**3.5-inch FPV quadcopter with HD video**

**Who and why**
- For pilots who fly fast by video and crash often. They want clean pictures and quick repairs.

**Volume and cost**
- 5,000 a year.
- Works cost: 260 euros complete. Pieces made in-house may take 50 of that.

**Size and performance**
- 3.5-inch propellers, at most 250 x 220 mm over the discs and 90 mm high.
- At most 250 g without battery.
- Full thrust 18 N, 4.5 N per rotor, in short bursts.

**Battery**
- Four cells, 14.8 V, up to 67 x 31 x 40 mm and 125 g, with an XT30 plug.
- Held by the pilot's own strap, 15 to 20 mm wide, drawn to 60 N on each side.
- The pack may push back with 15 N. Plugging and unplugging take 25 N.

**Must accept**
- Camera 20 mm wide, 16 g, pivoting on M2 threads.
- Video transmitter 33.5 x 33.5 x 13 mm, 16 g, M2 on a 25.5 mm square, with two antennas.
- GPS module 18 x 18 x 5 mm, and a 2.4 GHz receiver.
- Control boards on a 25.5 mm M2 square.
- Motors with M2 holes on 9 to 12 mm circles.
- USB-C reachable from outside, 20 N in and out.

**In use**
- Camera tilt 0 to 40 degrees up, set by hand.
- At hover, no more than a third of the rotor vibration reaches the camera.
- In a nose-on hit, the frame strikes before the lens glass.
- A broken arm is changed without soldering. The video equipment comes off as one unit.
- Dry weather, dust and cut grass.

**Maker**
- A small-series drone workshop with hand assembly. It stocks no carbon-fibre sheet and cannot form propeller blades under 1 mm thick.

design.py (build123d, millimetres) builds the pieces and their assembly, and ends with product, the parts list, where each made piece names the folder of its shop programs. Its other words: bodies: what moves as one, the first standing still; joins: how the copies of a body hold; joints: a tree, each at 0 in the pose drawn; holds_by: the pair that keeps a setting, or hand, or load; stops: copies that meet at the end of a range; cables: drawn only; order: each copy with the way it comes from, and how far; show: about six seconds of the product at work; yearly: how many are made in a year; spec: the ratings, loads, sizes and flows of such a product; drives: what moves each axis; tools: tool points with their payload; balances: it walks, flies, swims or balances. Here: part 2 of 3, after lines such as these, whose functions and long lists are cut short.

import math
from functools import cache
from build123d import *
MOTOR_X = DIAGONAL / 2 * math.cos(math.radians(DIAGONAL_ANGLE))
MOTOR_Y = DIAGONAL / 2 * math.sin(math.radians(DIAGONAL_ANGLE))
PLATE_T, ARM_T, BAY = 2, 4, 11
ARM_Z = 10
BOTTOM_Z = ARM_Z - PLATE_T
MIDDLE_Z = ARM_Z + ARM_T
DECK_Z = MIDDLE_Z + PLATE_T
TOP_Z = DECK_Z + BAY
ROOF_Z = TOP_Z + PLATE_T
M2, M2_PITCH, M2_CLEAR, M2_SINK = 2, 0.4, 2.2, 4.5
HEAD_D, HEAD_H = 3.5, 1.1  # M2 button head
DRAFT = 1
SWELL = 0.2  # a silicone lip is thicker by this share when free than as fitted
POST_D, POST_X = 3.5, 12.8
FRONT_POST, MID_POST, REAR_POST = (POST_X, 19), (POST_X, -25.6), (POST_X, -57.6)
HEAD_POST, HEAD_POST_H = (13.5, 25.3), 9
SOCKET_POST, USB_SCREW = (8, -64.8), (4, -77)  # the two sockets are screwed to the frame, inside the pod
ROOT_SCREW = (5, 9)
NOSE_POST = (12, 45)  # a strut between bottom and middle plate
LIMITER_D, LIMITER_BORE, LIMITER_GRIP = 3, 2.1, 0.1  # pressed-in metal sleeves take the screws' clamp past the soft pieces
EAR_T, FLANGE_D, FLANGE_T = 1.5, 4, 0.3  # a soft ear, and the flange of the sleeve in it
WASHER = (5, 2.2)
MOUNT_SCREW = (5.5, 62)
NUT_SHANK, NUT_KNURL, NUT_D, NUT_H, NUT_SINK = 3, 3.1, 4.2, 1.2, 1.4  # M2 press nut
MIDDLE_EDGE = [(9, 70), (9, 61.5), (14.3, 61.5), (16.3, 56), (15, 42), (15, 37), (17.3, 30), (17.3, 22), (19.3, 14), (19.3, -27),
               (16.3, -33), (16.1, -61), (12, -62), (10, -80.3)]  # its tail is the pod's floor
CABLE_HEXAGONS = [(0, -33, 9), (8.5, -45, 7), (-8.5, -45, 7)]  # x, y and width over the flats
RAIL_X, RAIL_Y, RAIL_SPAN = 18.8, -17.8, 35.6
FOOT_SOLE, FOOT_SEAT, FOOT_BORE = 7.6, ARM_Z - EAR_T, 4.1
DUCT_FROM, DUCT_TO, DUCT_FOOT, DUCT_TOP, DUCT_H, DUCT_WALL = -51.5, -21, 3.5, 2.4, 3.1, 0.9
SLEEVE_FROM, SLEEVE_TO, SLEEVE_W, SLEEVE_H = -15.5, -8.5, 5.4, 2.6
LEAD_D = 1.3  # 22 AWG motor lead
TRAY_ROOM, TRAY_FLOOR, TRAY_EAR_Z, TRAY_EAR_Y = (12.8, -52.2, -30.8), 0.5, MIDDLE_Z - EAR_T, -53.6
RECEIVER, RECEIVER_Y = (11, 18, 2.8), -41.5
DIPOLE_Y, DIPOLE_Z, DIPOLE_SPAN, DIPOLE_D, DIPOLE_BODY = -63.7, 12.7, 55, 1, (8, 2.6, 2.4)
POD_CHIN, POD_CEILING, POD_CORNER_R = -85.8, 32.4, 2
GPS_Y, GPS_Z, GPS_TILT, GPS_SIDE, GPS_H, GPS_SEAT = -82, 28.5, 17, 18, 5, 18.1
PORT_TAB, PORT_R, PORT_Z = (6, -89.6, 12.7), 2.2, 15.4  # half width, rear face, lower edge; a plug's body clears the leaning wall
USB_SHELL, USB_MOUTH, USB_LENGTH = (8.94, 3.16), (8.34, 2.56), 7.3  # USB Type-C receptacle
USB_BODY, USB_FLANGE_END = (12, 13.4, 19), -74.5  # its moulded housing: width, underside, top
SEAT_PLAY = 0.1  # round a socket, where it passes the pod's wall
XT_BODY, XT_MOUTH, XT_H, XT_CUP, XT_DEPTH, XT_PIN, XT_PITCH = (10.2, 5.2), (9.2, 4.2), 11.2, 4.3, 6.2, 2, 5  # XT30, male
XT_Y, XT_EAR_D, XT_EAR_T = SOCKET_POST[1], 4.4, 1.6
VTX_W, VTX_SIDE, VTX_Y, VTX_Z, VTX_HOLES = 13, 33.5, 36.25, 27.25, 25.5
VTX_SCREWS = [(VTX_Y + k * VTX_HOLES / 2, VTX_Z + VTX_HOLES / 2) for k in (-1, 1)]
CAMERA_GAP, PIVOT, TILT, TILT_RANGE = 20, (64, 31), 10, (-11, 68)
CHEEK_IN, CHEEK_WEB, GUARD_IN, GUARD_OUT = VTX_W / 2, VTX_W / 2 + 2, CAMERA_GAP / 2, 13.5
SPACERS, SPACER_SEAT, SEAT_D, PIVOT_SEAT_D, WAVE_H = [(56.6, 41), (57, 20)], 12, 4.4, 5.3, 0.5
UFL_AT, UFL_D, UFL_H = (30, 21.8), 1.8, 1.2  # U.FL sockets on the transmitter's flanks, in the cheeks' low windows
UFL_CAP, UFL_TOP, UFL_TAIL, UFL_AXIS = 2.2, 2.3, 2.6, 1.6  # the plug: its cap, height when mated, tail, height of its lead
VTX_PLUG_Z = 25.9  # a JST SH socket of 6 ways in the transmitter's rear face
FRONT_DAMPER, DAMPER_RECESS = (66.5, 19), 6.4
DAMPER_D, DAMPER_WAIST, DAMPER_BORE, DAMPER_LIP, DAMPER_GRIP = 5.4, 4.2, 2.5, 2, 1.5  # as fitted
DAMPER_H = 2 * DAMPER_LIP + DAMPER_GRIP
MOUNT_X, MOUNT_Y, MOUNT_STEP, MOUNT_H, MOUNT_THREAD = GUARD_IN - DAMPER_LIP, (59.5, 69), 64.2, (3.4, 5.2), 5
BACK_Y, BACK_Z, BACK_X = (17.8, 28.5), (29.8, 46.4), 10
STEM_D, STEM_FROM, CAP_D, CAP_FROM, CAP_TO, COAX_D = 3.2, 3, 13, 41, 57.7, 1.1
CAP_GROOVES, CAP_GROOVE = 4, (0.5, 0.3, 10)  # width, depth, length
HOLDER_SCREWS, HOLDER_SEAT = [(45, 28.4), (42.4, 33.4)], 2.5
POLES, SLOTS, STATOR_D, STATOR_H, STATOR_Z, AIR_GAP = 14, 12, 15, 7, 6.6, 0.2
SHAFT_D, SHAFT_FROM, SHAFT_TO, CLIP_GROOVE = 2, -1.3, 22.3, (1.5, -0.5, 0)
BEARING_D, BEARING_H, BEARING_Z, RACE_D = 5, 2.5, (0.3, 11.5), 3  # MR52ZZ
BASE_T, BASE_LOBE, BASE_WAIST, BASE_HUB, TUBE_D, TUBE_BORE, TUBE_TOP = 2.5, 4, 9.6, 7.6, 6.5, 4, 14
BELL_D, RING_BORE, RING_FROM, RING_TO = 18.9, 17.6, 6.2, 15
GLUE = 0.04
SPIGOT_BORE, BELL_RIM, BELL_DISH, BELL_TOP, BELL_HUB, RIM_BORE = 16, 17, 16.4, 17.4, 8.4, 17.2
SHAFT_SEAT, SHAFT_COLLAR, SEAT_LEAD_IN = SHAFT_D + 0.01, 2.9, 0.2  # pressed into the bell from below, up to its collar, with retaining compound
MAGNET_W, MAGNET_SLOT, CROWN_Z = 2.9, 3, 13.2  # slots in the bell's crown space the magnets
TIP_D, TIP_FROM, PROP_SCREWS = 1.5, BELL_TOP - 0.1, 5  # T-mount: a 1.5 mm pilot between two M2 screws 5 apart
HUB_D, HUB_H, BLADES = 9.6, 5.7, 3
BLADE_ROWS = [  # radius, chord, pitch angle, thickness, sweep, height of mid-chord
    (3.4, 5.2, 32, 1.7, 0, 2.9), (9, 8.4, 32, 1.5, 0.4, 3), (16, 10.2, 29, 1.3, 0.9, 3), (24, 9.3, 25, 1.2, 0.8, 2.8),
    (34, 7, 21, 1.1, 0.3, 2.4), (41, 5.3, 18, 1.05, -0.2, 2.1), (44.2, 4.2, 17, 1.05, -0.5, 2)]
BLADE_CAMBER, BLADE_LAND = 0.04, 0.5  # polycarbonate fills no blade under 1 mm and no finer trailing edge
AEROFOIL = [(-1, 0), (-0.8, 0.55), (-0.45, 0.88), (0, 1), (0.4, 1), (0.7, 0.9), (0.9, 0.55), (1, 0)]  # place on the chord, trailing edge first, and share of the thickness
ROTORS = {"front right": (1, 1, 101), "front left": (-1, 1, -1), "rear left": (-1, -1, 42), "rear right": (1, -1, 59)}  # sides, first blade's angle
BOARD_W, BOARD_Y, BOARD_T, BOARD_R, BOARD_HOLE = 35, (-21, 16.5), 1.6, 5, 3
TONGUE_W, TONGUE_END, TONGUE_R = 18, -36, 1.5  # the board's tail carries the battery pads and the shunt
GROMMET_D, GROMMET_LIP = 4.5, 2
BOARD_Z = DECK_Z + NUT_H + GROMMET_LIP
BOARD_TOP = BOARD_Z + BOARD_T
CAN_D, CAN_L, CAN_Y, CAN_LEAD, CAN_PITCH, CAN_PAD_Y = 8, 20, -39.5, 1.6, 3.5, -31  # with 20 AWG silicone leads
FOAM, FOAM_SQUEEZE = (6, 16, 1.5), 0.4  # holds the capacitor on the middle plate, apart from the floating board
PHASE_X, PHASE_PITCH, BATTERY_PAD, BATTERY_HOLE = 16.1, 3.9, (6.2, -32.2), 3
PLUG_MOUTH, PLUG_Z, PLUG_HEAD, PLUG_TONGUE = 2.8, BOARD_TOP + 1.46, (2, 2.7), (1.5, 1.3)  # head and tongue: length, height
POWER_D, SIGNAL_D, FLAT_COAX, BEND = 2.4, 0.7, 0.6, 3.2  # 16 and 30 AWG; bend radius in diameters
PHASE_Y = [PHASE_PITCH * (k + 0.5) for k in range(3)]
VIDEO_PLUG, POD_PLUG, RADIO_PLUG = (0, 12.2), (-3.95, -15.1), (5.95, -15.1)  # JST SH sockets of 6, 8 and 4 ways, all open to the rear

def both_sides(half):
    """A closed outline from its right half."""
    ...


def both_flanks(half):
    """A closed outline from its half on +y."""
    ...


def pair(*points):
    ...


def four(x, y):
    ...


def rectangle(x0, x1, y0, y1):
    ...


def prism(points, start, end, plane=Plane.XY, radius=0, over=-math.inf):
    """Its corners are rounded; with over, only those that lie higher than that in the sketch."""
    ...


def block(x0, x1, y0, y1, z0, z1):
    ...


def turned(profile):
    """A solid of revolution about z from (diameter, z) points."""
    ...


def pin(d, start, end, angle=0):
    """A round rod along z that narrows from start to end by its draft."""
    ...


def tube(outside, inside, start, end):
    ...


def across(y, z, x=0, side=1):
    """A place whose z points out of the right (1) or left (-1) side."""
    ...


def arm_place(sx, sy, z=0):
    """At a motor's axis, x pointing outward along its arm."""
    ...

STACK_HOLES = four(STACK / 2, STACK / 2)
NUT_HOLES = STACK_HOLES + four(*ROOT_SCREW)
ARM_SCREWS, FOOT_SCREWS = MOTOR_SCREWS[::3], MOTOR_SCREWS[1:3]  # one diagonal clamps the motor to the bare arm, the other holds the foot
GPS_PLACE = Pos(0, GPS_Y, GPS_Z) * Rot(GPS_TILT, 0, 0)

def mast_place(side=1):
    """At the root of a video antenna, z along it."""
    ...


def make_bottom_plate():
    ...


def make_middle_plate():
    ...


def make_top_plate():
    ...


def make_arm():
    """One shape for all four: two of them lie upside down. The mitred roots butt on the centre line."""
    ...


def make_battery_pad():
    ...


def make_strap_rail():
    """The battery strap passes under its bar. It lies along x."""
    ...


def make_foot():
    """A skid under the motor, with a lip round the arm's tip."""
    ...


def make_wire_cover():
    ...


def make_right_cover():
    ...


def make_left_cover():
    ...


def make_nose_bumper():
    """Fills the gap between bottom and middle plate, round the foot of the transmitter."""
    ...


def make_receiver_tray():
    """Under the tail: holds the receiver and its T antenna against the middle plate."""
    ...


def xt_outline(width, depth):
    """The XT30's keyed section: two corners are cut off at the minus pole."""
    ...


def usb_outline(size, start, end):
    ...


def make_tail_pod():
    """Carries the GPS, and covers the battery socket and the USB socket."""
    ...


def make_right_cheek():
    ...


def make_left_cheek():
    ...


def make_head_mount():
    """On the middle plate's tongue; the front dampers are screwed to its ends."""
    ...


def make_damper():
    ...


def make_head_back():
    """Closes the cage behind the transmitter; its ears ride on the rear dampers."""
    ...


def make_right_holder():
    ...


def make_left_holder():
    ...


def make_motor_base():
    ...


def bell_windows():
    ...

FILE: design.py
def make_motor_bell():
    with BuildPart() as bell:
        spigot = RING_BORE - GLUE
        add(turned([(SHAFT_D, RING_TO + SEAT_LEAD_IN / 2), (SHAFT_D + SEAT_LEAD_IN, RING_TO), (SPIGOT_BORE, RING_TO), (SPIGOT_BORE, CROWN_Z), (spigot - 0.4, CROWN_Z),
                    (spigot, CROWN_Z + 0.2), (spigot, RING_TO), (BELL_D, RING_TO), (BELL_D, BELL_RIM - 0.3), (BELL_D - 0.6, BELL_RIM), (RIM_BORE, BELL_RIM),
                    (RIM_BORE, BELL_DISH), (BELL_HUB, BELL_DISH), (BELL_HUB, BELL_TOP), (SHAFT_D, BELL_TOP)]))
        with BuildSketch(Plane.XY.offset(CROWN_Z)):
            with PolarLocations(SPIGOT_BORE / 2 + 0.4, POLES):
                Rectangle(1.5, MAGNET_SLOT)
        extrude(amount=TUBE_TOP - CROWN_Z, mode=Mode.SUBTRACT)
        extrude(bell_windows(), amount=BELL_TOP, mode=Mode.SUBTRACT)
        with GridLocations(PROP_SCREWS, 0, 2, 1):
            Hole(M2 / 2)
    return bell.part


def make_rotor_ring():
    with BuildPart() as ring:
        add(turned([(RING_BORE, RING_FROM), (BELL_D - 0.6, RING_FROM), (BELL_D, RING_FROM + 0.3), (BELL_D, RING_TO), (RING_BORE, RING_TO)]))
    return ring.part


def make_motor_shaft():
    d, z0, z1 = CLIP_GROOVE  # for a DIN 6799 clip
    with BuildPart() as shaft:
        add(turned([(0, SHAFT_FROM), (SHAFT_D - 0.4, SHAFT_FROM), (SHAFT_D, SHAFT_FROM + 0.2), (SHAFT_D, z0), (d, z0), (d, z1), (SHAFT_D, z1),
                    (SHAFT_D, TUBE_TOP), (SHAFT_COLLAR, TUBE_TOP), (SHAFT_COLLAR, RING_TO), (SHAFT_SEAT, RING_TO), (SHAFT_SEAT, TIP_FROM - SEAT_LEAD_IN),
                    (SHAFT_SEAT - SEAT_LEAD_IN, TIP_FROM), (TIP_D, TIP_FROM), (TIP_D, SHAFT_TO - 0.2), (TIP_D - 0.4, SHAFT_TO), (0, SHAFT_TO)]))
    return shaft.part


def make_stator():
    with BuildPart() as stator:
        with BuildSketch(Plane.XY.offset(STATOR_Z)):
            Circle(STATOR_D / 2)
            Circle(STATOR_D / 2 - 0.5, mode=Mode.SUBTRACT)
            with PolarLocations(STATOR_D / 2, SLOTS, 180 / SLOTS):
                Rectangle(2, 0.9, mode=Mode.SUBTRACT)
            with PolarLocations(5.4, SLOTS):
                Rectangle(3.6, 1.1)
            Circle(4)
            Circle((TUBE_D + GLUE) / 2, mode=Mode.SUBTRACT)
        extrude(amount=STATOR_H)
    return stator.part


def make_winding():
    middle = STATOR_Z + STATOR_H / 2
    with BuildPart() as coil:
        with BuildSketch(Plane.YZ.offset(4.2)):
            SlotOverall(STATOR_H + 1.8, 2, rotation=90)
        with BuildSketch(Plane.YZ.offset(6.8)):
            SlotOverall(STATOR_H + 2.2, 3.1, rotation=90)
        loft()
        Box(20, 1.1, STATOR_H, mode=Mode.SUBTRACT)
    with BuildPart() as winding:
        with Locations((0, 0, middle)), PolarLocations(0, SLOTS):
            add(coil.part)
        add(tube(11, 9.4, STATOR_Z - 1.2, STATOR_Z - 0.5))  # the links between the coils
    return winding.part


def make_magnet():
    with BuildPart() as magnet:
        with BuildSketch(Plane.XY.offset(STATOR_Z)):
            Circle(RING_BORE / 2 - GLUE / 2)
            Circle(STATOR_D / 2 + AIR_GAP, mode=Mode.SUBTRACT)
            with Locations((STATOR_D / 2, 0)):
                Rectangle(4, MAGNET_W, mode=Mode.INTERSECT)
        extrude(amount=TUBE_TOP - STATOR_Z)
    return magnet.part


def make_ring(outside, inside, height):
    with BuildPart() as ring:
        add(tube(outside, inside, 0, height))
    return ring.part


def make_flanged_sleeve():
    with BuildPart() as sleeve:
        add(turned([(LIMITER_BORE, -FLANGE_T), (FLANGE_D, -FLANGE_T), (FLANGE_D, 0), (LIMITER_D, 0), (LIMITER_D, EAR_T), (LIMITER_BORE, EAR_T)]))
    return sleeve.part


def make_clip():
    with BuildPart() as clip:
        with BuildSketch():
            Circle(2)
            Circle(CLIP_GROOVE[0] / 2, mode=Mode.SUBTRACT)
            Polygon((0, 0.64), (0.4, 0.64), (2.2, 1), (2.2, -1), (0.4, -0.64), (0, -0.64), align=None, mode=Mode.SUBTRACT)
        extrude(amount=0.4)
    return clip.part


def camber_line(row, hand):
    """Points (y, z) from a blade's trailing to its leading edge, and its upright thickness at each. hand: 1 turns anticlockwise."""
    _, chord, pitch, thick, sweep, height = row
    cos, sin = math.cos(math.radians(pitch)), math.sin(math.radians(pitch))
    return [(hand * (sweep + place * chord / 2 * cos), height + place * chord / 2 * sin + BLADE_CAMBER * chord * (0.5 - place ** 2),
             BLADE_LAND + (thick / cos - BLADE_LAND) * fullness) for place, fullness in AEROFOIL]


@cache
def make_propeller(hand):
    with BuildPart() as blade:
        for row in BLADE_ROWS:
            upper, lower = [[(y, z + way * thick / 2) for y, z, thick in camber_line(row, hand)] for way in (1, -1)]
            with BuildSketch(Plane.YZ.offset(row[0])):
                with BuildLine():
                    Spline(*upper)
                    ThreePointArc(upper[-1], (upper[-1][0] + hand * BLADE_LAND / 3, (upper[-1][1] + lower[-1][1]) / 2), lower[-1])
                    Spline(*lower[::-1])
                    Line(lower[0], upper[0])
                make_face()
        loft()
    with BuildPart() as propeller:
        add(pin(HUB_D, 0, HUB_H, DRAFT))
        with PolarLocations(0, BLADES):
            add(blade.part)
        add(pin(TIP_D + 0.18, HUB_H, 0, 0.6), mode=Mode.SUBTRACT)  # 1.56 at the bell, where the shaft centres it
        with GridLocations(PROP_SCREWS, 0, 2, 1):
            add(pin(M2_CLEAR, HUB_H, 0, 0.6), mode=Mode.SUBTRACT)
    return propeller.part


def make_ccw_propeller():
    return make_propeller(1)


def make_cw_propeller():
    return make_propeller(-1)


# ================================================================ board and bought parts
def board_plan():
    rear, front = BOARD_Y
    with BuildSketch() as plan:
        Polygon(*both_sides([(TONGUE_W / 2, TONGUE_END), (TONGUE_W / 2, rear), (BOARD_W / 2, rear), (BOARD_W / 2, front)]), align=None)
        fillet([v for v in plan.vertices() if abs(v.X) > TONGUE_W / 2 + 1], BOARD_R)
        fillet([v for v in plan.vertices() if abs(v.X) < TONGUE_W / 2 + 1], TONGUE_R)
    return plan.sketch


def make_control_board():
    with BuildPart() as board:
        extrude(board_plan(), amount=BOARD_T)
        with Locations(*STACK_HOLES):
            Hole(BOARD_HOLE / 2)
        with Locations(*pair(BATTERY_PAD)):
            Hole(BATTERY_HOLE / 2)
    return board.part


def make_grommet():
    with BuildPart() as grommet:
        add(tube(GROMMET_D, M2, -SWELL * GROMMET_LIP, (2 + SWELL) * GROMMET_LIP + BOARD_T))
        add(tube(GROMMET_D, BOARD_HOLE, GROMMET_LIP, GROMMET_LIP + BOARD_T), mode=Mode.SUBTRACT)
    return grommet.part


def make_screw(length, shoulder=0, head=HEAD_D):
    """M2 button head socket screw, with a shoulder of that length under the head."""
    with BuildPart() as screw:
        with BuildSketch(Plane.XZ):
            with BuildLine():
                neck = [(M2 / 2, -shoulder), (DAMPER_BORE / 2, -shoulder), (DAMPER_BORE / 2, 0)] if shoulder else [(M2 / 2, 0)]
                Polyline((0.9, HEAD_H), (0, HEAD_H), (0, -length - shoulder), (0.8, -length - shoulder), (M2 / 2, 0.2 - length - shoulder), *neck, (head / 2, 0), (head / 2, 0.25))
                RadiusArc((head / 2, 0.25), (0.9, HEAD_H), -head * 0.55)
            make_face()
        revolve(axis=Axis.Z)
        with BuildSketch(Plane.XY.offset(HEAD_H)):
            RegularPolygon(0.65, 6, major_radius=False)
        extrude(amount=-0.8, mode=Mode.SUBTRACT)
    return screw.part


def make_countersunk_screw(length):
    with BuildPart() as screw:
        add(turned([(0, 0), (4.48, 0), (M2, -1.24), (M2, 0.2 - length), (1.6, -length), (0, -length)]))
        with BuildSketch():
            RegularPolygon(0.65, 6, major_radius=False)
        extrude(amount=-0.8, mode=Mode.SUBTRACT)
    return screw.part


def make_lock_nut():
    with BuildPart() as nut:
        with BuildSketch():
            RegularPolygon(2, 6, major_radius=False)
        extrude(amount=1.6)
        add(turned([(0, 1.6), (3.8, 1.6), (3.2, 2.2), (0, 2.2)]))
        Hole(M2 / 2)
    return nut.part


def make_press_nut():
    with BuildPart() as nut:
        add(turned([(M2, -NUT_SINK), (NUT_SHANK - 0.3, -NUT_SINK), (NUT_KNURL, 0.3 - NUT_SINK), (NUT_KNURL, 0), (NUT_D, 0), (NUT_D, NUT_H), (M2, NUT_H)]))
    return nut.part


def make_lead_sleeve():
    with BuildPart() as sleeve:
        with BuildSketch(Plane.YZ.offset(SLEEVE_FROM)):
            with Locations((0, SLEEVE_H / 2)):
                RectangleRounded(SLEEVE_W, SLEEVE_H, 0.9)
                RectangleRounded(SLEEVE_W - 1, SLEEVE_H - 1, 0.5, mode=Mode.SUBTRACT)
        extrude(amount=SLEEVE_TO - SLEEVE_FROM)
    return sleeve.part


def make_camera():
    """Looks along y; its pivot is the x axis. The glass lies within its hood."""
    with BuildPart() as camera:
        add(prism(both_flanks([(-6.5, 6), (-3.5, 9), (4, 9)]), -GUARD_IN, GUARD_IN, Plane.YZ, 1))
        with Locations(Rot(-90, 0, 0)):
            add(turned([(0, 4), (15, 4), (15, 5), (18, 7.5), (18, 12.7), (16.6, 13.5), (14.4, 13.5), (14, 12), (11, 12.7), (6, 13.2), (0, 13.4)]))
        with Locations(*[across(0, 0, GUARD_IN, side) for side in (1, -1)]):
            Hole(M2 / 2, 3)
    return camera.part


def plug_tongue(ways):
    reach, thick = PLUG_TONGUE
    return block(-ways / 2 - 0.1, ways / 2 + 0.1, 0, reach, -thick / 2, thick / 2)


def make_transmitter():
    with BuildPart() as unit:
        half = VTX_SIDE / 2
        add(prism(rectangle(-half, half, -half, half), -VTX_W / 2, VTX_W / 2, Plane.YZ, 2.5))
        with BuildSketch(Plane.XY.offset(half)):
            with Locations(*[(1.5, -9.5 + 1.7 * k) for k in (0, 1, 2, 3, 4, 5, 10, 11)]):
                Rectangle(3.6, 0.8)
            with Locations(*[(-5.3, -10.5 + 2.4 * k) for k in range(9)]):
                Rectangle(1.2, 1.2)
            with Locations((-2.6, -3.5)):
                Rectangle(0.8, 11.5)
            with Locations((5.6, 0)):
                Rectangle(1.2, 23)
            with Locations((2.4, 4)):
                Circle(0.7)
        extrude(amount=-0.8, mode=Mode.SUBTRACT)
        with Locations(*[across(y, z, VTX_W / 2, side) for y, z in four(VTX_HOLES / 2, VTX_HOLES / 2) for side in (1, -1)]):
            Hole(M2 / 2, 4)
        with Locations(*[across(UFL_AT[0] - VTX_Y, UFL_AT[1] - VTX_Z, VTX_W / 2, side) for side in (1, -1)]):
            add(pin(UFL_D, 0, UFL_H))
        with Locations((0, -half, VTX_PLUG_Z - VTX_Z)):
            add(plug_tongue(6), mode=Mode.SUBTRACT)
    return unit.part


def make_antenna_plug():
    """U.FL, on its socket's axis. Its lead leaves along y."""
    with BuildPart() as plug:
        add(turned([(UFL_D, UFL_H / 2), (UFL_CAP, UFL_H / 2), (UFL_CAP, UFL_TOP), (0, UFL_TOP), (0, UFL_H), (UFL_D, UFL_H)]))
        add(block(-0.7, 0.7, UFL_D / 2, UFL_TAIL, 2 * UFL_AXIS - UFL_TOP, UFL_TOP))
    return plug.part


def make_video_antenna():
    with BuildPart() as antenna:
        add(turned([(0, STEM_FROM), (STEM_D - 0.2, STEM_FROM), (STEM_D, STEM_FROM + 3), (STEM_D, CAP_FROM - 1), (5, CAP_FROM), (CAP_D - 3, CAP_FROM + 0.6), (CAP_D, CAP_FROM + 2.4),
                    (CAP_D - 0.4, CAP_TO - 0.4), (CAP_D - 1.2, CAP_TO), (0, CAP_TO)]))
        width, depth, length = CAP_GROOVE
        with BuildSketch(Plane.XY.offset(CAP_TO)):
            with PolarLocations(CAP_D / 2 - 0.1, CAP_GROOVES):
                Rectangle(2 * depth, width)
        extrude(amount=-length, mode=Mode.SUBTRACT)
    return antenna.part


def make_gps():
    with BuildPart() as gps:
        add(prism(rectangle(-GPS_SIDE / 2, GPS_SIDE / 2, -GPS_SIDE / 2, GPS_SIDE / 2), -GPS_H, 0, radius=1))
        add(block(-10, 10, -10, 10, -3.4, -3) - block(-8.4, 8.4, -8.4, 8.4, -4, 0), mode=Mode.SUBTRACT)  # between patch and board
    return gps.part


def make_battery_socket():
    with BuildPart() as socket:
        add(prism(xt_outline(*XT_BODY), 0, XT_H, radius=0.5))
        with BuildSketch():
            SlotCenterToCenter(2 * SOCKET_POST[0], XT_EAR_D)
        extrude(amount=XT_EAR_T)
        add(prism(xt_outline(*XT_MOUTH), XT_H - XT_DEPTH, XT_H, radius=0.5), mode=Mode.SUBTRACT)
        with GridLocations(2 * SOCKET_POST[0], 0, 2, 1):
            Hole(M2_CLEAR / 2)
        with GridLocations(XT_PITCH, 0, 2, 1):
            Hole(XT_PIN / 2)
    return socket.part


def make_socket_pin():
    cup, tip = XT_PIN + 0.6, XT_H - 0.7
    with BuildPart() as contact:
        add(turned([(0, -XT_CUP), (cup, -XT_CUP), (cup, 0), (XT_PIN, 0), (XT_PIN, tip - 0.6), (XT_PIN - 0.8, tip), (0, tip)]))
    return contact.part


def make_usb_socket():
    """Its housing butts on the end of the middle plate, and is screwed down on it."""
    mouth, (width, low, high), end = PORT_TAB[1], USB_BODY, MIDDLE_EDGE[-1][1] - SEAT_PLAY
    rear = POD_CHIN + 0.2
    with BuildPart() as socket:
        add(usb_outline(USB_SHELL, mouth, mouth + USB_LENGTH))
        add(prism([(rear, low), (end, low), (end, DECK_Z), (USB_FLANGE_END, DECK_Z), (USB_FLANGE_END, high), (rear, high)], -width / 2, width / 2, Plane.YZ))
        with Locations(*pair(USB_SCREW)):
            Hole(M2 / 2)
        add(usb_outline(USB_MOUTH, mouth, mouth + 6.2), mode=Mode.SUBTRACT)
        add(block(-3.35, 3.35, mouth + 1.4, mouth + 6.2, PORT_Z - 0.35, PORT_Z + 0.35))
    return socket.part


def make_receiver():
    width, length, height = RECEIVER
    with BuildPart() as receiver:
        add(block(-width / 2, width / 2, -length / 2, length / 2, 0, 1))
        add(block(-4, 4, -4, 6, 1, height))
        with Locations((0, -6.8)):
            add(pin(2, 1, 2.2))
    return receiver.part


def make_receiver_antenna():
    width, length, height = DIPOLE_BODY
    with BuildPart() as antenna:
        add(block(-width / 2, width / 2, -length / 2, length / 2, MIDDLE_Z - height - 0.1 - DIPOLE_Z, MIDDLE_Z - 0.1 - DIPOLE_Z))
        Cylinder(DIPOLE_D / 2, DIPOLE_SPAN, rotation=(0, 90, 0))
    return antenna.part


def make_plug(ways):
    """JST SH housing, 1 mm pitch. Its wires leave along -y."""
    length, height = PLUG_HEAD
    with BuildPart() as plug:
        add(block(-ways / 2 - 1, ways / 2 + 1, -length, 0, -height / 2, height / 2))
        add(plug_tongue(ways))
    return plug.part


def make_foam_pad():
    with BuildPart() as pad:
        Box(*FOAM, align=(Align.CENTER, Align.CENTER, Align.MIN))
    return pad.part


def make_capacitor():
    """Lies along -z; its leads leave the other way."""
    with BuildPart() as can:
        add(turned([(0, 0), (CAN_D - 1, 0), (CAN_D, -0.5), (CAN_D, -1.5), (CAN_D - 0.8, -2.2), (CAN_D, -2.9), (CAN_D, 0.5 - CAN_L), (CAN_D - 1, -CAN_L), (0, -CAN_L)]))
    return can.part


# ================================================================ places
DOWN = Rot(180, 0, 0)
SIDES = (1, -1)
CORNERS = [(sx, sy) for sx, sy, _ in ROTORS.values()]
MOTORS = [arm_place(sx, sy, MIDDLE_Z) for sx, sy in CORNERS]
BELLS = [Pos(sx * MOTOR_X, sy * MOTOR_Y, MIDDLE_Z) * Rot(0, 0, angle) for sx, sy, angle in ROTORS.values()]
CAMERA_PLACE = Pos(0, *PIVOT) * Rot(TILT, 0, 0)
CAN_Z = DECK_Z + FOAM[2] - FOAM_SQUEEZE + CAN_D / 2
RAIL_POSTS = pair((RAIL_X, RAIL_Y + RAIL_SPAN / 2), (RAIL_X, RAIL_Y - RAIL_SPAN / 2))
DAMPERS = [Pos(x, y, DECK_Z + HEAD_POST_H) for x, y in pair(HEAD_POST)] + [across(*FRONT_DAMPER, MOUNT_X, side) for side in SIDES]
PLUGS = {"video": Pos(*VIDEO_PLUG, PLUG_Z) * Pos(0, -PLUG_MOUTH), "pod": Pos(*POD_PLUG, PLUG_Z) * Pos(0, -PLUG_MOUTH),
         "radio": Pos(*RADIO_PLUG, PLUG_Z) * Pos(0, -PLUG_MOUTH), "transmitter": Pos(0, VTX_Y - VTX_SIDE / 2, VTX_PLUG_Z)}


def upward(points, z):
    return [Pos(x, y, z) * DOWN for x, y in points]


def sideways(points, x):
    return [across(y, z, x, side) for y, z in points for side in SIDES]


if __name__ == "__main__":
    arm, foot, duct, rail, sleeve = make_arm(), make_foot(), make_wire_cover(), make_strap_rail(), make_lead_sleeve()
    base, bell, ring, shaft, clip = make_motor_base(), make_motor_bell(), make_rotor_ring(), make_motor_shaft(), make_clip()
    stator, winding, magnet = make_stator(), make_winding(), make_magnet()
    outer_race, inner_race = make_ring(BEARING_D, RACE_D + 0.1, BEARING_H), make_ring(RACE_D, SHAFT_D, BEARING_H)
    shim = make_ring(RACE_D, SHAFT_D + 0.05, BEARING_Z[0] - CLIP_GROOVE[2])
    post, head_post, spacer = make_ring(POST_D, M2, BAY), make_ring(POST_D, M2, HEAD_POST_H), make_ring(POST_D, M2, CAMERA_GAP)
    screw = {length: make_screw(length) for length in (4, 5, 6, 8, 9, 12, 18)}
    strut, wave_washer = make_ring(POST_D, M2, ARM_T), make_ring(*WASHER, WAVE_H)
    limiter, flanged_sleeve, video_plug, antenna_plug = make_ring(LIMITER_D, LIMITER_BORE, ARM_T), make_flanged_sleeve(), make_plug(6), make_antenna_plug()
    shoulder_screw, sunk_screw = make_screw(4, DAMPER_H, 4.4), make_countersunk_screw(6)
    nut, press_nut, grommet, damper, antenna, contact = make_lock_nut(), make_press_nut(), make_grommet(), make_damper(), make_video_antenna(), make_socket_pin()
    hubs = [place * Pos(0, 0, BELL_TOP) for place in BELLS]
    assembly = Compound(children=[
        Pos(0, 0, MIDDLE_Z) * make_middle_plate(),  # Middle plate-1
        Pos(0, 0, BOTTOM_Z) * make_bottom_plate(),  # Bottom plate-1
        Pos(0, 0, TOP_Z) * make_top_plate(),  # Top plate-1
        *[(arm_place(sx, sy, ARM_Z) if sx == sy else arm_place(sx, sy, MIDDLE_Z) * DOWN) * arm for sx, sy in CORNERS],  # Arm
        *[arm_place(sx, sy) * foot for sx, sy in CORNERS],  # Foot
        *[place * duct for place in MOTORS],  # Wire cover
        *[place * sleeve for place in MOTORS],  # Lead sleeve
        Pos() * make_right_cover(),  # Right cover-1
        Pos() * make_left_cover(),  # Left cover-1
        Pos() * make_nose_bumper(),  # Nose bumper-1
        Pos() * make_receiver_tray(),  # Receiver tray-1
        Pos() * make_tail_pod(),  # Tail pod-1
        Pos(0, 0, ROOF_Z) * make_battery_pad(),  # Battery pad-1
        *[Pos(side * RAIL_X, RAIL_Y, ROOF_Z) * Rot(0, 0, 90) * rail for side in SIDES],  # Strap rail
        *[Pos(x, y, DECK_Z) * post for x, y in pair(FRONT_POST, MID_POST, REAR_POST, SOCKET_POST)],  # Standoff
        *[Pos(x, y, DECK_Z) * head_post for x, y in pair(HEAD_POST)],  # Head standoff
        *[Pos(x, y, ARM_Z) * strut for x, y in pair(NOSE_POST)],  # Nose standoff
        *[Pos(x, y, ARM_Z) * limiter for x, y in pair(HEAD_POST, MID_POST)],  # Clamp sleeve
        *[Pos(x, y, TRAY_EAR_Z) * flanged_sleeve for x, y in pair(REAR_POST)],  # Tray sleeve
        *[arm_place(sx, sy) * Pos(x, y, FOOT_SEAT) * flanged_sleeve for sx, sy in CORNERS for x, y in FOOT_SCREWS],  # Foot sleeve
        *[place * wave_washer for place in sideways([PIVOT], SPACER_SEAT)],  # Wave washer
        *[Pos(x, y, DECK_Z) * press_nut for x, y in NUT_HOLES],  # Press nut
        Pos(0, 0, DECK_Z) * make_head_mount(),  # Head mount-1
        Pos() * make_right_cheek(),  # Right cheek-1
        Pos() * make_left_cheek(),  # Left cheek-1
        Pos() * make_head_back(),  # Head back-1
        Pos() * make_right_holder(),  # Right antenna holder-1
        Pos() * make_left_holder(),  # Left antenna holder-1
        *[across(y, z, -GUARD_IN) * spacer for y, z in SPACERS],  # Cross spacer
        *[place * damper for place in DAMPERS],  # Damper
        CAMERA_PLACE * make_camera(),  # Camera-1
        Pos(0, VTX_Y, VTX_Z) * make_transmitter(),  # Video transmitter-1
        *[mast_place(side) * antenna for side in SIDES],  # Video antenna
        *[place * antenna_plug for place in sideways([UFL_AT], VTX_W / 2)],  # Antenna plug
        *[place * base for place in MOTORS],  # Motor base
        *[place * stator for place in MOTORS],  # Stator
        *[place * winding for place in MOTORS],  # Winding
        *[place * Pos(0, 0, z) * outer_race for place in MOTORS for z in BEARING_Z],  # Bearing outer ring
        *[place * Pos(0, 0, z) * inner_race for place in BELLS for z in BEARING_Z],  # Bearing inner ring
        *[place * bell for place in BELLS],  # Motor bell
        *[place * ring for place in BELLS],  # Rotor ring
        *[place * Rot(0, 0, 360 / POLES * k) * magnet for place in BELLS for k in range(POLES)],  # Magnet
        *[place * shaft for place in BELLS],  # Motor shaft
        *[place * Pos(0, 0, CLIP_GROOVE[2]) * shim for place in BELLS],  # Shim
        *[place * Pos(0, 0, CLIP_GROOVE[2] - 0.4) * clip for place in BELLS],  # Shaft clip
        *[place * make_ccw_propeller() for place in hubs[0::2]],  # Propeller CCW
        *[place * make_cw_propeller() for place in hubs[1::2]],  # Propeller CW
        Pos(0, 0, BOARD_Z) * make_control_board(),  # Control board-1
        *[Pos(x, y, BOARD_Z - GROMMET_LIP) * grommet for x, y in STACK_HOLES],  # Grommet
        *[Pos(x, y, BOARD_TOP + GROMMET_LIP) * nut for x, y in STACK_HOLES],  # Board nut
        Pos(0, CAN_Y, CAN_Z) * Rot(-90, 0, 0) * make_capacitor(),  # Capacitor-1
        Pos(0, CAN_Y - CAN_L / 2, DECK_Z) * make_foam_pad(),  # Foam pad-1
        PLUGS["video"] * video_plug,  # Video plug-1
        PLUGS["transmitter"] * video_plug,  # Transmitter plug-1
        PLUGS["pod"] * make_plug(8),  # Pod plug-1
        PLUGS["radio"] * make_plug(4),  # Radio plug-1
        Pos(0, XT_Y, TOP_Z) * make_battery_socket(),  # Battery socket-1
        *[Pos(side * XT_PITCH / 2, XT_Y, TOP_Z) * contact for side in SIDES],  # Socket pin
        GPS_PLACE * make_gps(),  # GPS module-1
        Pos() * make_usb_socket(),  # USB socket-1
        Pos(0, RECEIVER_Y, ARM_Z + TRAY_FLOOR) * make_receiver(),  # Receiver-1
        Pos(0, DIPOLE_Y, DIPOLE_Z) * make_receiver_antenna(),  # Receiver antenna-1
        *[place * screw[18] for place in upward(STACK_HOLES, BOTTOM_Z)],  # Stack screw
        *[place * screw[9] for place in upward(four(*ROOT_SCREW), BOTTOM_Z)],  # Root screw
        *[place * screw[5] for place in upward(pair(NOSE_POST), BOTTOM_Z)],  # Nose screw
        *[place * screw[12] for place in upward(pair(HEAD_POST, MID_POST), BOTTOM_Z)],  # Standoff screw
        *[place * screw[8] for place in upward(pair(REAR_POST), TRAY_EAR_Z - FLANGE_T)],  # Tray screw
        *[place * sunk_screw for place in upward(pair(FRONT_POST, SOCKET_POST), MIDDLE_Z)],  # Countersunk screw
        *[Pos(x, y, TOP_Z + XT_EAR_T) * screw[6] for x, y in pair(SOCKET_POST)],  # Socket screw
        *[place * screw[5] for place in upward(pair(USB_SCREW), MIDDLE_Z)],  # USB screw
        *[place * screw[5] for place in upward(pair(MOUNT_SCREW), MIDDLE_Z)],  # Mount screw
        *[place * screw[6] for place in upward(RAIL_POSTS, TOP_Z)],  # Rail screw
        *[Pos(x, y, ROOF_Z) * screw[6] for x, y in pair(FRONT_POST, MID_POST, REAR_POST)],  # Top screw
        *[arm_place(sx, sy) * place * screw[6] for sx, sy in CORNERS for place in upward(ARM_SCREWS, ARM_Z)],  # Motor screw
        *[arm_place(sx, sy) * place * screw[8] for sx, sy in CORNERS for place in upward(FOOT_SCREWS, FOOT_SEAT - FLANGE_T)],  # Foot screw
        *[place * Pos(side * PROP_SCREWS / 2, 0, HUB_H) * screw[8] for place in hubs for side in SIDES],  # Propeller screw
        *[place * screw[5] for place in sideways(VTX_SCREWS[1:], CHEEK_WEB)],  # Transmitter screw
        *[place * screw[6] for place in sideways(VTX_SCREWS[:1], BACK_X)],  # Back screw
        *[place * screw[6] for place in sideways(SPACERS, SPACER_SEAT)],  # Spacer screw
        *[place * screw[5] for place in sideways([PIVOT], SPACER_SEAT + WAVE_H)],  # Camera screw
        *[place * screw[4] for place in sideways(HOLDER_SCREWS, CHEEK_WEB + HOLDER_SEAT)],  # Holder screw
        *[place * Pos(0, 0, DAMPER_H) * shoulder_screw for place in DAMPERS],  # Damper screw
    ])


# ================================================================ product
def thread(male, start, end):
    return {"male": male, "d": M2, "pitch": M2_PITCH, "from": list(start), "to": list(end)}


def button_screw(length, finish="blackened steel", patch="thread-lock"):
    return {"bought": f"button head socket screw M2 x {length}, with {patch} patch", "material": "steel", "finish": finish, "threads": [thread(True, (0, 0, 0), (0, 0, -length))]}


def standoff(length):
    return {"bought": f"knurled round standoff M2 x {length}, tapped through", "material": "aluminium", "finish": ANODISED, "threads": [thread(False, (0, 0, 0), (0, 0, length))]}


def made(folder, material, finish, **more):
    return {"folder": folder, "material": material, "finish": finish, **more}


def bought(name, material, finish, grams, **more):
    return {"bought": name, "material": material, "finish": finish, "grams": grams, **more}


def names(piece, first, last=None):
    return [f"{piece}-{k}" for k in range(first, (last or first) + 1)]


def share(piece, k, count):
    """The copies that belong to motor k."""
    return names(piece, count * (k - 1) + 1, count * k)


def propeller_of(k):
    return f"Propeller {'CCW' if k % 2 else 'CW'}-{(k + 1) // 2}"


def rotor_copies(k):
    return ([f"{piece}-{k}" for piece in ("Motor bell", "Rotor ring", "Motor shaft", "Shim", "Shaft clip")] + share("Magnet", k, POLES)
            + share("Bearing inner ring", k, 2) + share("Propeller screw", k, 2) + [propeller_of(k)])

def motor_joins(k):
    return [[f"Stator-{k}", f"Motor base-{k}", "glue"], [f"Rotor ring-{k}", f"Motor bell-{k}", "glue"], [f"Motor shaft-{k}", f"Motor bell-{k}", "press"],
            [f"Shaft clip-{k}", f"Motor shaft-{k}", "snap"],
            *[[copy, f"Rotor ring-{k}", "glue"] for copy in share("Magnet", k, POLES)],
            *[[copy, f"Motor base-{k}", "press"] for copy in share("Bearing outer ring", k, 2)],
            *[[copy, f"Motor shaft-{k}", "press"] for copy in share("Bearing inner ring", k, 2)]]  # a push fit that slides off once the clip is out


UP, UNDER, RIGHT, LEFT = [0, 0, 1], [0, 0, -1], [1, 0, 0], [-1, 0, 0]


def put(copies, way=None, travel=30):
    step = {"put": [copies] if isinstance(copies, str) else copies}
    return {**step, "from": list(way), "travel": travel} if way else step


def from_each_side(piece, count):
    """Screws whose odd copies are on the right."""
    copies = names(piece, 1, count)
    return [put(copies[0::2], RIGHT, 20), put(copies[1::2], LEFT, 20)]


def axis_of(place, way=(0, 0, 1)):
    return list((place * Pos(*way)).position - place.position)


def motor_steps(k):
    outer, inner = share("Bearing outer ring", k, 2), share("Bearing inner ring", k, 2)
    return {"group": f"motor {k}", "steps": [
        put(f"Motor base-{k}"), put([outer[0], inner[0]], UNDER, 10), put([outer[1], inner[1]], UP, 10), put([f"Stator-{k}", f"Winding-{k}"], UP, 15),
        {"group": f"rotor {k}", "steps": [put(f"Motor bell-{k}"), put(f"Motor shaft-{k}", UNDER, 12), put(f"Rotor ring-{k}", UNDER, 25),
                                          put(share("Magnet", k, POLES), UNDER, 20)]},  # then balanced to G6.3 with a dab of epoxy putty
        put(f"@rotor {k}", UP, 25), put(f"Shim-{k}", UNDER, 5), put(f"Shaft clip-{k}", axis_of(BELLS[k - 1], (-1, 0, 0)), 12)]}


MOTOR_NUMBERS = range(1, len(ROTORS) + 1)
ORDER = [
    put("Middle plate-1"), put(names("Press nut", 1, len(NUT_HOLES)), UP, 10),
    put(names("Standoff", 1, 2) + names("Standoff", 7, 8), UP), put(names("Countersunk screw", 1, 4), UNDER),
    put("Head mount-1", UP), put(names("Mount screw", 1, 2), UNDER),
    # the middle plate lies upside down in a nest, whose pegs stand in the screw holes until the screws take their place
    *[put(f"Arm-{k}", UNDER) for k in MOTOR_NUMBERS],
    {"group": "nose", "steps": [put("Nose bumper-1"), put(names("Clamp sleeve", 1, 2), UNDER, 10)]}, put("@nose", UNDER),
    {"group": "tray", "steps": [put("Receiver tray-1"), put(names("Clamp sleeve", 3, 4) + names("Tray sleeve", 1, 2), UNDER, 10),
                                put("Receiver-1", UP, 10), put("Receiver antenna-1", UP, 10)]}, put("@tray", UNDER),
    {"group": "floor", "steps": [put("Bottom plate-1"), put(names("Nose standoff", 1, 2), UP, 10), put(names("Nose screw", 1, 2), UNDER, 10)]},
    put("@floor", UNDER), put(names("Root screw", 1, 4), UNDER), put(names("Stack screw", 1, 4), UNDER),
    put(names("Standoff", 3, 6) + names("Head standoff", 1, 2), UP), put(names("Standoff screw", 1, 4), UNDER), put(names("Tray screw", 1, 2), UNDER),
    *[step for k in MOTOR_NUMBERS for step in (
        motor_steps(k), put(f"@motor {k}", UP), put(share("Motor screw", k, 2), UNDER),
        {"group": f"foot {k}", "steps": [put(f"Foot-{k}"), put(share("Foot sleeve", k, 2), UNDER, 12)]}, put(f"@foot {k}", UNDER), put(share("Foot screw", k, 2), UNDER))],
    put(names("Lead sleeve", 1, 4), UP),  # slid over the three leads and shrunk
    {"group": "board", "steps": [put("Control board-1"), put(names("Grommet", 1, 4), UP, 10)]},
    put("@board", UP), put(names("Board nut", 1, 4), UP),  # the lock nuts are run down to a set depth, which squeezes the grommets' lips by a sixth
    put("Foam pad-1", UP, 15), put("Capacitor-1", UP, 15),
    put(["Battery socket-1", *names("Socket pin", 1, 2)], UP, 15), put(names("Socket screw", 1, 2), UP, 15),
    # with the bay open, the leads of motors, battery socket and capacitor are soldered to their pads on top of the board
    {"group": "pod", "steps": [put("Tail pod-1"), {"put": ["USB socket-1"], "path": [[0, 4.5, 0], [0, 0, -15]]}, put("GPS module-1", axis_of(GPS_PLACE), 15)]},
    put("@pod", UP), put(names("USB screw", 1, 2), UNDER, 15), put(["Video plug-1", "Pod plug-1", "Radio plug-1"], [0, -1, 0], 3),
    put(names("Wire cover", 1, 4), UP), put("Right cover-1", UP), put("Left cover-1", UP),
    {"group": "deck", "steps": [put("Top plate-1"), put("Battery pad-1", UP, 10), put(names("Strap rail", 1, 2), UP, 10), put(names("Rail screw", 1, 4), UNDER, 15)]},
    put("@deck", UP), put(names("Top screw", 1, 6), UP),
    {"group": "head", "steps": [
        put("Video transmitter-1"), put("Right cheek-1", RIGHT), put("Transmitter screw-1", RIGHT, 20),
        put(names("Cross spacer", 1, 2), LEFT), put(["Spacer screw-1", "Spacer screw-3"], RIGHT, 20), put("Camera-1", LEFT),
        put("Wave washer-1", RIGHT, 10), put("Camera screw-1", RIGHT, 20), put("Left cheek-1", LEFT), put("Wave washer-2", LEFT, 10),
        put(["Transmitter screw-2", "Spacer screw-2", "Spacer screw-4", "Camera screw-2"], LEFT, 20),
        put("Head back-1", UP), *from_each_side("Back screw", 2),
        put(names("Damper", 1, 2), UNDER, 10), put("Damper-3", RIGHT, 10), put("Damper-4", LEFT, 10),  # folded through their holes
        *[step for k, (hand, way) in enumerate((("Right", RIGHT), ("Left", LEFT)), 1) for step in (  # each lead is threaded through its holder, plug first
            {"group": f"mast {k}", "steps": [put(f"{hand} antenna holder-1"), put(f"Video antenna-{k}", axis_of(mast_place(way[0])))]},
            put(f"@mast {k}", way), put(f"Antenna plug-{k}", way, 10))],
        *from_each_side("Holder screw", 4),
        put("Transmitter plug-1", [0, -1, 0], 5)]},  # its lead reaches with the head held 25 mm over its place
    put("@head", UP, 60), put(names("Damper screw", 1, 2), UP, 10), put("Damper screw-3", RIGHT, 15), put("Damper screw-4", LEFT, 15),
    put([propeller_of(k) for k in MOTOR_NUMBERS], UP), put(names("Propeller screw", 1, 8), UP)]


def cable(d, finish, corners):
    """A cable along straight runs with rounded corners."""
    corners = [Vector(corner) for corner in corners]
    ways = [(b - a).normalized() for a, b in zip(corners, corners[1:])]
    through = [(corners[0], ways[0])]
    for corner, before, after in zip(corners[1:], ways, ways[1:]):
        reach = BEND * d * math.tan(math.radians(before.get_angle(after)) / 2)
        through += [(corner - before * reach, before), (corner + after * reach, after)]
    through.append((corners[-1], ways[-1]))
    return {"d": d, "finish": finish, "through": [["frame", [round(v, 2) for v in at], [round(v, 3) for v in way]] for at, way in through]}


# The corners of the three leads of a front (1) and a rear (-1) motor, from the hood to their pads
MOTOR_LEAD_WAYS = {
    1: [[(17.9, 16.2, 16.7), (18.3, 10.2, 19.1), (18.1, 4.9, 21.6)], [(17.2, 17.6, 17), (18.1, 12.9, 20), (18.3, 8.8, 21.6)], [(16.9, 19.8, 17.8), (16.5, 15.1, 21.6)]],
    -1: [[(18.8, 16.2, 17), (18.6, 10.6, 19.6), (17.9, 5.2, 21.6)], [(19, 18, 17.7), (18.2, 12.1, 21), (17.6, 9.3, 21.7)],
         [(18.8, 19.8, 18.1), (18.1, 15.6, 21.2), (17.4, 13.3, 21.8)]]}


def motor_lead(sx, sy, n):
    """From the winding through sleeve, wire cover and hood, and up past the board's edge onto solder pad n."""
    offset, in_sleeve = (n - 1) * (LEAD_D + 0.05), MIDDLE_Z + SLEEVE_H / 2
    along = [(-5.2, MIDDLE_Z + STATOR_Z - 1), (-5.2, in_sleeve), (DUCT_FROM - 0.5, in_sleeve)]
    corners = [tuple((arm_place(1, 1) * Pos(x, offset, z)).position) for x, z in along] + MOTOR_LEAD_WAYS[sy][n] + [(PHASE_X, PHASE_Y[n], BOARD_TOP + LEAD_D / 2)]
    return cable(LEAD_D, "black rubber", [(sx * x, sy * y, z) for x, y, z in corners])


def battery_lead(side, finish):
    """From the open solder cup of a socket pin, along the floor beside the capacitor, and up onto its pad."""
    (x, y), low, high = BATTERY_PAD, DECK_Z + POWER_D / 2 + 0.1, BOARD_TOP + POWER_D / 2
    corners = [(XT_PITCH / 2, XT_Y, TOP_Z - XT_CUP), (5, -59, low), (x, -48, low), (x, TONGUE_END - 2, high), (x, y + 1.5, high)]
    return cable(POWER_D, finish, [(side * x, y, z) for x, y, z in corners])


def capacitor_lead(side, finish):
    """Bows up between can and board, so that the board floats freely."""
    x, high = side * CAN_PITCH / 2, BOARD_TOP + CAN_LEAD / 2
    return cable(CAN_LEAD, finish, [(x, CAN_Y, CAN_Z), (x, TONGUE_END + 0.5, high + 1), (x, CAN_PAD_Y, high)])


def plug_wires(plug, ways, pins, onward, colours=("red", "black", "white", "yellow", "black")):
    """The wires of a plug's pins, counted from 0, side by side. onward gives the corners of the kth of them, from its pin's x."""
    starts = [(PLUGS[plug] * Pos(pin - (ways - 1) / 2, -PLUG_HEAD[0])).position for pin in pins]
    return [cable(SIGNAL_D, f"{colour} rubber", [tuple(start), *onward(k, start.X)]) for k, (start, colour) in enumerate(zip(starts, colours))]


def to_transmitter(_, x):
    """A service loop over the board: 46 mm of wire between plugs that lie 10 mm apart."""
    turn, aside, end = -9, x + 3.1, PLUGS["transmitter"].position.Y - PLUG_HEAD[0]
    return [(x, turn, PLUG_Z), (aside, turn, VTX_PLUG_Z), (aside, 2, VTX_PLUG_Z), (x, end - 4, VTX_PLUG_Z), (x, end, VTX_PLUG_Z)]


def over_the_tail(k, x, lane):
    """Four wires rise to lie one over the other, clear of the battery leads, and move into their lane."""
    high = 23.9 + 0.8 * k
    return [(x, -21.5, PLUG_Z), (x, -28.5, high), (x, -30.5, high), (lane, -38.5, high)], high


def to_usb_socket(k, x):
    corners, high = over_the_tail(k, x, -5)
    return [*corners, (-5, -64.5 - 0.4 * k, high), (-2.4 + 1.6 * k, USB_FLANGE_END, USB_BODY[2] - 1.4)]


def to_gps(k, x):
    (corners, high), end = over_the_tail(k, x, 5), (GPS_PLACE * Pos(2.6 + 1.6 * k, -1.5, -GPS_H)).position
    return [*corners, (5, -65.5 - 0.4 * k, high), (end.X, -73.5, 20.2), (end.X, end.Y + 3, 20.2), tuple(end)]


def to_receiver(k, x):
    lane, y, low = 9.4, CABLE_HEXAGONS[1][1] + 1.4 - 0.9 * k, ARM_Z + TRAY_FLOOR + 1 + SIGNAL_D / 2
    corners, high = over_the_tail(k, x, lane)
    return [*corners, (lane, y, high), (lane, y, low), (RECEIVER[0] / 2 - 0.8, y, low)]


def antenna_lead(side):
    """Down the holder's bore, out by the notch in its base, and in a loop to its plug."""
    stem, knee = [(mast_place() * Pos(0, 0, z)).position for z in (STEM_FROM, -4.4)]
    y, z = UFL_AT
    corners = [tuple(stem), tuple(knee), (knee.X + 0.4, y + 10.2, z), (VTX_W / 2 + UFL_AXIS, y + UFL_TAIL, z)]
    return cable(COAX_D, "black rubber", [(side * x, y, z) for x, y, z in corners])


def camera_lead():
    """Down the transmitter's face and up again to the camera's back: the loop feeds the whole tilt."""
    face, low, radius = VTX_Y + VTX_SIDE / 2, SPACERS[1][1] + 2.8, BEND * FLAT_COAX
    lead = cable(FLAT_COAX, "black rubber", [(0, face, 36), (0, face + FLAT_COAX, 34), (0, face + FLAT_COAX, low), (0, face + FLAT_COAX + radius + 0.1, low)])
    lead["through"].append(["camera", list((CAMERA_PLACE * Pos(0, -6.5, 1)).position), axis_of(CAMERA_PLACE, (0, 0.5, 0.87))])
    return lead


CABLES = [
    *[motor_lead(sx, sy, n) for sx, sy in CORNERS for n in range(3)],
    *[lead(side, finish) for lead in (battery_lead, capacitor_lead) for side, finish in ((1, "red rubber"), (-1, "black rubber"))],
    *plug_wires("video", 6, range(5), to_transmitter), *plug_wires("pod", 8, range(4), to_usb_socket, ("red", "white", "green", "black")),
    *plug_wires("pod", 8, range(4, 8), to_gps), *plug_wires("radio", 4, range(4), to_receiver),
    *[antenna_lead(side) for side in SIDES],
    cable(COAX_D, "black rubber", [(0, RECEIVER_Y - 7.8, DIPOLE_Z), (0, DIPOLE_Y + DIPOLE_BODY[1] / 2, DIPOLE_Z)]),
    camera_lead()]

CARBON = "phenolic laminate"
ALLOY, ANODISED, YELLOW, BLACK, SMOKE = "aluminium 7075-T6", "#232426 anodised", "#ecd82a plastic", "#202123 plastic", "#9a9ca0 plastic"
STATOR = "wound stator 1507, 12 slots, 3600 rpm/V, for a brushless motor 14.8 V, 340 W at the peak"
SLEEVE = "flanged spacer sleeve 2.1 x 3 x 1.5, flange 4 x 0.3"
BEARING = "ball bearing MR52ZZ 2 x 5 x 2.5"
SOCKET = "battery connector XT30, male, with screw ears, 15 A, 30 A at the peak"

product = {
    "name": "3.5-inch FPV quadcopter",
    "yearly": 5000,
    "pieces": {
        "Middle plate": made("middle_plate", CARBON, "#2a2b2d plastic"),
        "Bottom plate": made("bottom_plate", CARBON, "#2a2b2d plastic"),
        "Top plate": made("top_plate", CARBON, "#2a2b2d plastic"),
        "Arm": made("arm", CARBON, "#2a2b2d plastic"),
        "Foot": made("foot", "TPU", YELLOW),
        "Wire cover": made("wire_cover", "ABS", BLACK),
        "Right cover": made("right_cover", "TPU", YELLOW),
        "Left cover": made("left_cover", "TPU", YELLOW),
        "Nose bumper": made("nose_bumper", "TPU", YELLOW),
        "Receiver tray": made("receiver_tray", "TPU", YELLOW),
        "Tail pod": made("tail_pod", "TPU", BLACK),
        "Battery pad": made("battery_pad", "rubber EPDM", "black rubber"),
        "Strap rail": made("strap_rail", ALLOY, ANODISED),
        "Head mount": made("head_mount", ALLOY, ANODISED),
        "Right cheek": made("right_cheek", ALLOY, ANODISED),
        "Left cheek": made("left_cheek", ALLOY, ANODISED),
        "Head back": made("head_back", "PA6-GF30", BLACK),
        "Right antenna holder": made("right_holder", "TPU", BLACK),
        "Left antenna holder": made("left_holder", "TPU", BLACK),
        "Damper": made("damper", "silicone", "black rubber"),
        "Motor base": made("motor_base", ALLOY, ANODISED),
        "Motor bell": made("motor_bell", ALLOY, ANODISED),
        "Rotor ring": made("rotor_ring", "free-cutting steel 11SMnPb30", "#1c1d1f paint"),
        "Motor shaft": made("motor_shaft", "stainless steel 420", "stainless steel"),
        "Propeller CCW": made("propeller_ccw", "PC", SMOKE),
        "Propeller CW": made("propeller_cw", "PC", SMOKE),
        "Control board": made("control_board", "FR4", BLACK),
        "Stator": bought(STATOR, "electrical steel", "steel", 3.6),
        "Winding": bought(STATOR, "copper", "copper", 2.6),
        "Magnet": bought("arc magnet N52SH 7.4 x 2.9 x 1.1", "neodymium", "nickel", 0.18),
        "Bearing outer ring": bought(BEARING, "steel", "steel", 0.13),
        "Bearing inner ring": bought(BEARING, "steel", "steel", 0.06),
        "Shim": bought("shim washer 2 x 3 x 0.3", "brass", "brass", 0.01),
        "Shaft clip": {"bought": "DIN6799 1.5"},
        "Lead sleeve": bought("heat-shrink sleeve 4 x 7", "rubber", "black rubber", 0.05),
        "Standoff": standoff(BAY),
        "Head standoff": standoff(HEAD_POST_H),
        "Nose standoff": standoff(ARM_T),
        "Cross spacer": standoff(CAMERA_GAP),
        "Clamp sleeve": bought("plain spacer sleeve 2.1 x 3 x 4", "brass", "brass", 0.12),
        "Tray sleeve": bought(SLEEVE, "brass", "brass", 0.07),
        "Foot sleeve": bought(SLEEVE, "brass", "brass", 0.07),
        "Wave washer": {"bought": "DIN137 M2", "finish": "blackened steel"},
        "Press nut": bought("knurled press nut M2", "steel", "blackened steel", 0.13, threads=[thread(False, (0, 0, -NUT_SINK), (0, 0, NUT_H))]),
        "Grommet": bought("silicone grommet M2 for a 3 mm hole", "silicone", "#e0c020 rubber", 0.07),
        "Board nut": {"bought": "ISO10511 M2"},
        "Camera": bought("HD FPV camera, 20 mm wide", "aluminium", "#37383b paint", 16,
                         threads=[thread(False, (side * GUARD_IN, 0, 0), (side * (GUARD_IN - 3), 0, 0)) for side in SIDES]),
        "Video transmitter": bought("HD video transmitter 5.8 GHz, 7.4 to 26.4 V, 10 W", "aluminium", "#37383b paint", 16,
                                    threads=[thread(False, (side * VTX_W / 2, y, z), (side * (VTX_W / 2 - 4), y, z)) for y, z in four(VTX_HOLES / 2, VTX_HOLES / 2) for side in SIDES]),
        "Video antenna": bought("5.8 GHz stem antenna with coaxial lead", "plastic", "#303133 plastic", 2.1),
        "GPS module": bought("GPS module 18 x 18, 5 V", "ceramic", "#55565a plastic", 4.9),
        "Receiver": bought("2.4 GHz ELRS receiver, 5 V", "FR4", BLACK, 0.7),
        "Receiver antenna": bought("2.4 GHz T antenna with coaxial lead", "plastic", BLACK, 0.6),
        "Battery socket": bought(SOCKET, "PA6", BLACK, 0.7),
        "Socket pin": bought(SOCKET, "brass", "gold", 0.3),
        "USB socket": bought("panel USB-C socket with two M2 inserts, on a four-wire plug lead", "plastic", BLACK, 1.4,
                             threads=[thread(False, (x, y, DECK_Z), (x, y, USB_BODY[2])) for x, y in pair(USB_SCREW)]),
        "Video plug": bought("plug JST SHR-06V-S", "PBT", "white plastic", 0.05),
        "Transmitter plug": bought("plug JST SHR-06V-S", "PBT", "white plastic", 0.05),
        "Antenna plug": bought("U.FL plug on the antenna's lead", "brass", "gold", 0.05),
        "Pod plug": bought("plug JST SHR-08V-S", "PBT", "white plastic", 0.06),
        "Radio plug": bought("plug JST SHR-04V-S", "PBT", "white plastic", 0.04),
        "Capacitor": bought("low-ESR electrolytic capacitor 470 uF 35 V, 8 x 20, with silicone leads", "aluminium", BLACK, 1.7),
        "Foam pad": bought("double-sided foam pad 6 x 16 x 1.5", "foam", "black rubber", 0.02),
        "Stack screw": button_screw(18),
        "Root screw": button_screw(9),
        "Nose screw": button_screw(5),
        "Standoff screw": button_screw(12),
        "Tray screw": button_screw(8),
        "Countersunk screw": {"bought": "ISO10642 M2x6"},  # set with thread locker
        "Socket screw": button_screw(6),
        "USB screw": button_screw(5),
        "Mount screw": button_screw(5),
        "Rail screw": button_screw(6),
        "Top screw": button_screw(6, "stainless steel"),
        "Motor screw": button_screw(6),
        "Foot screw": button_screw(8),
        "Propeller screw": button_screw(8, "stainless steel", "nylon"),  # fitted dry, since the hub is polycarbonate
        "Transmitter screw": button_screw(5),
        "Back screw": button_screw(6),
        "Spacer screw": button_screw(6),
        "Camera screw": button_screw(5),
        "Holder screw": button_screw(4),
        "Damper screw": {"bought": "shoulder screw M2 x 4, shoulder 2.5 x 5.5, with thread-lock patch", "material": "steel", "finish": "blackened steel",
                         "threads": [thread(True, (0, 0, -DAMPER_H), (0, 0, -DAMPER_H - 4))]},
    },
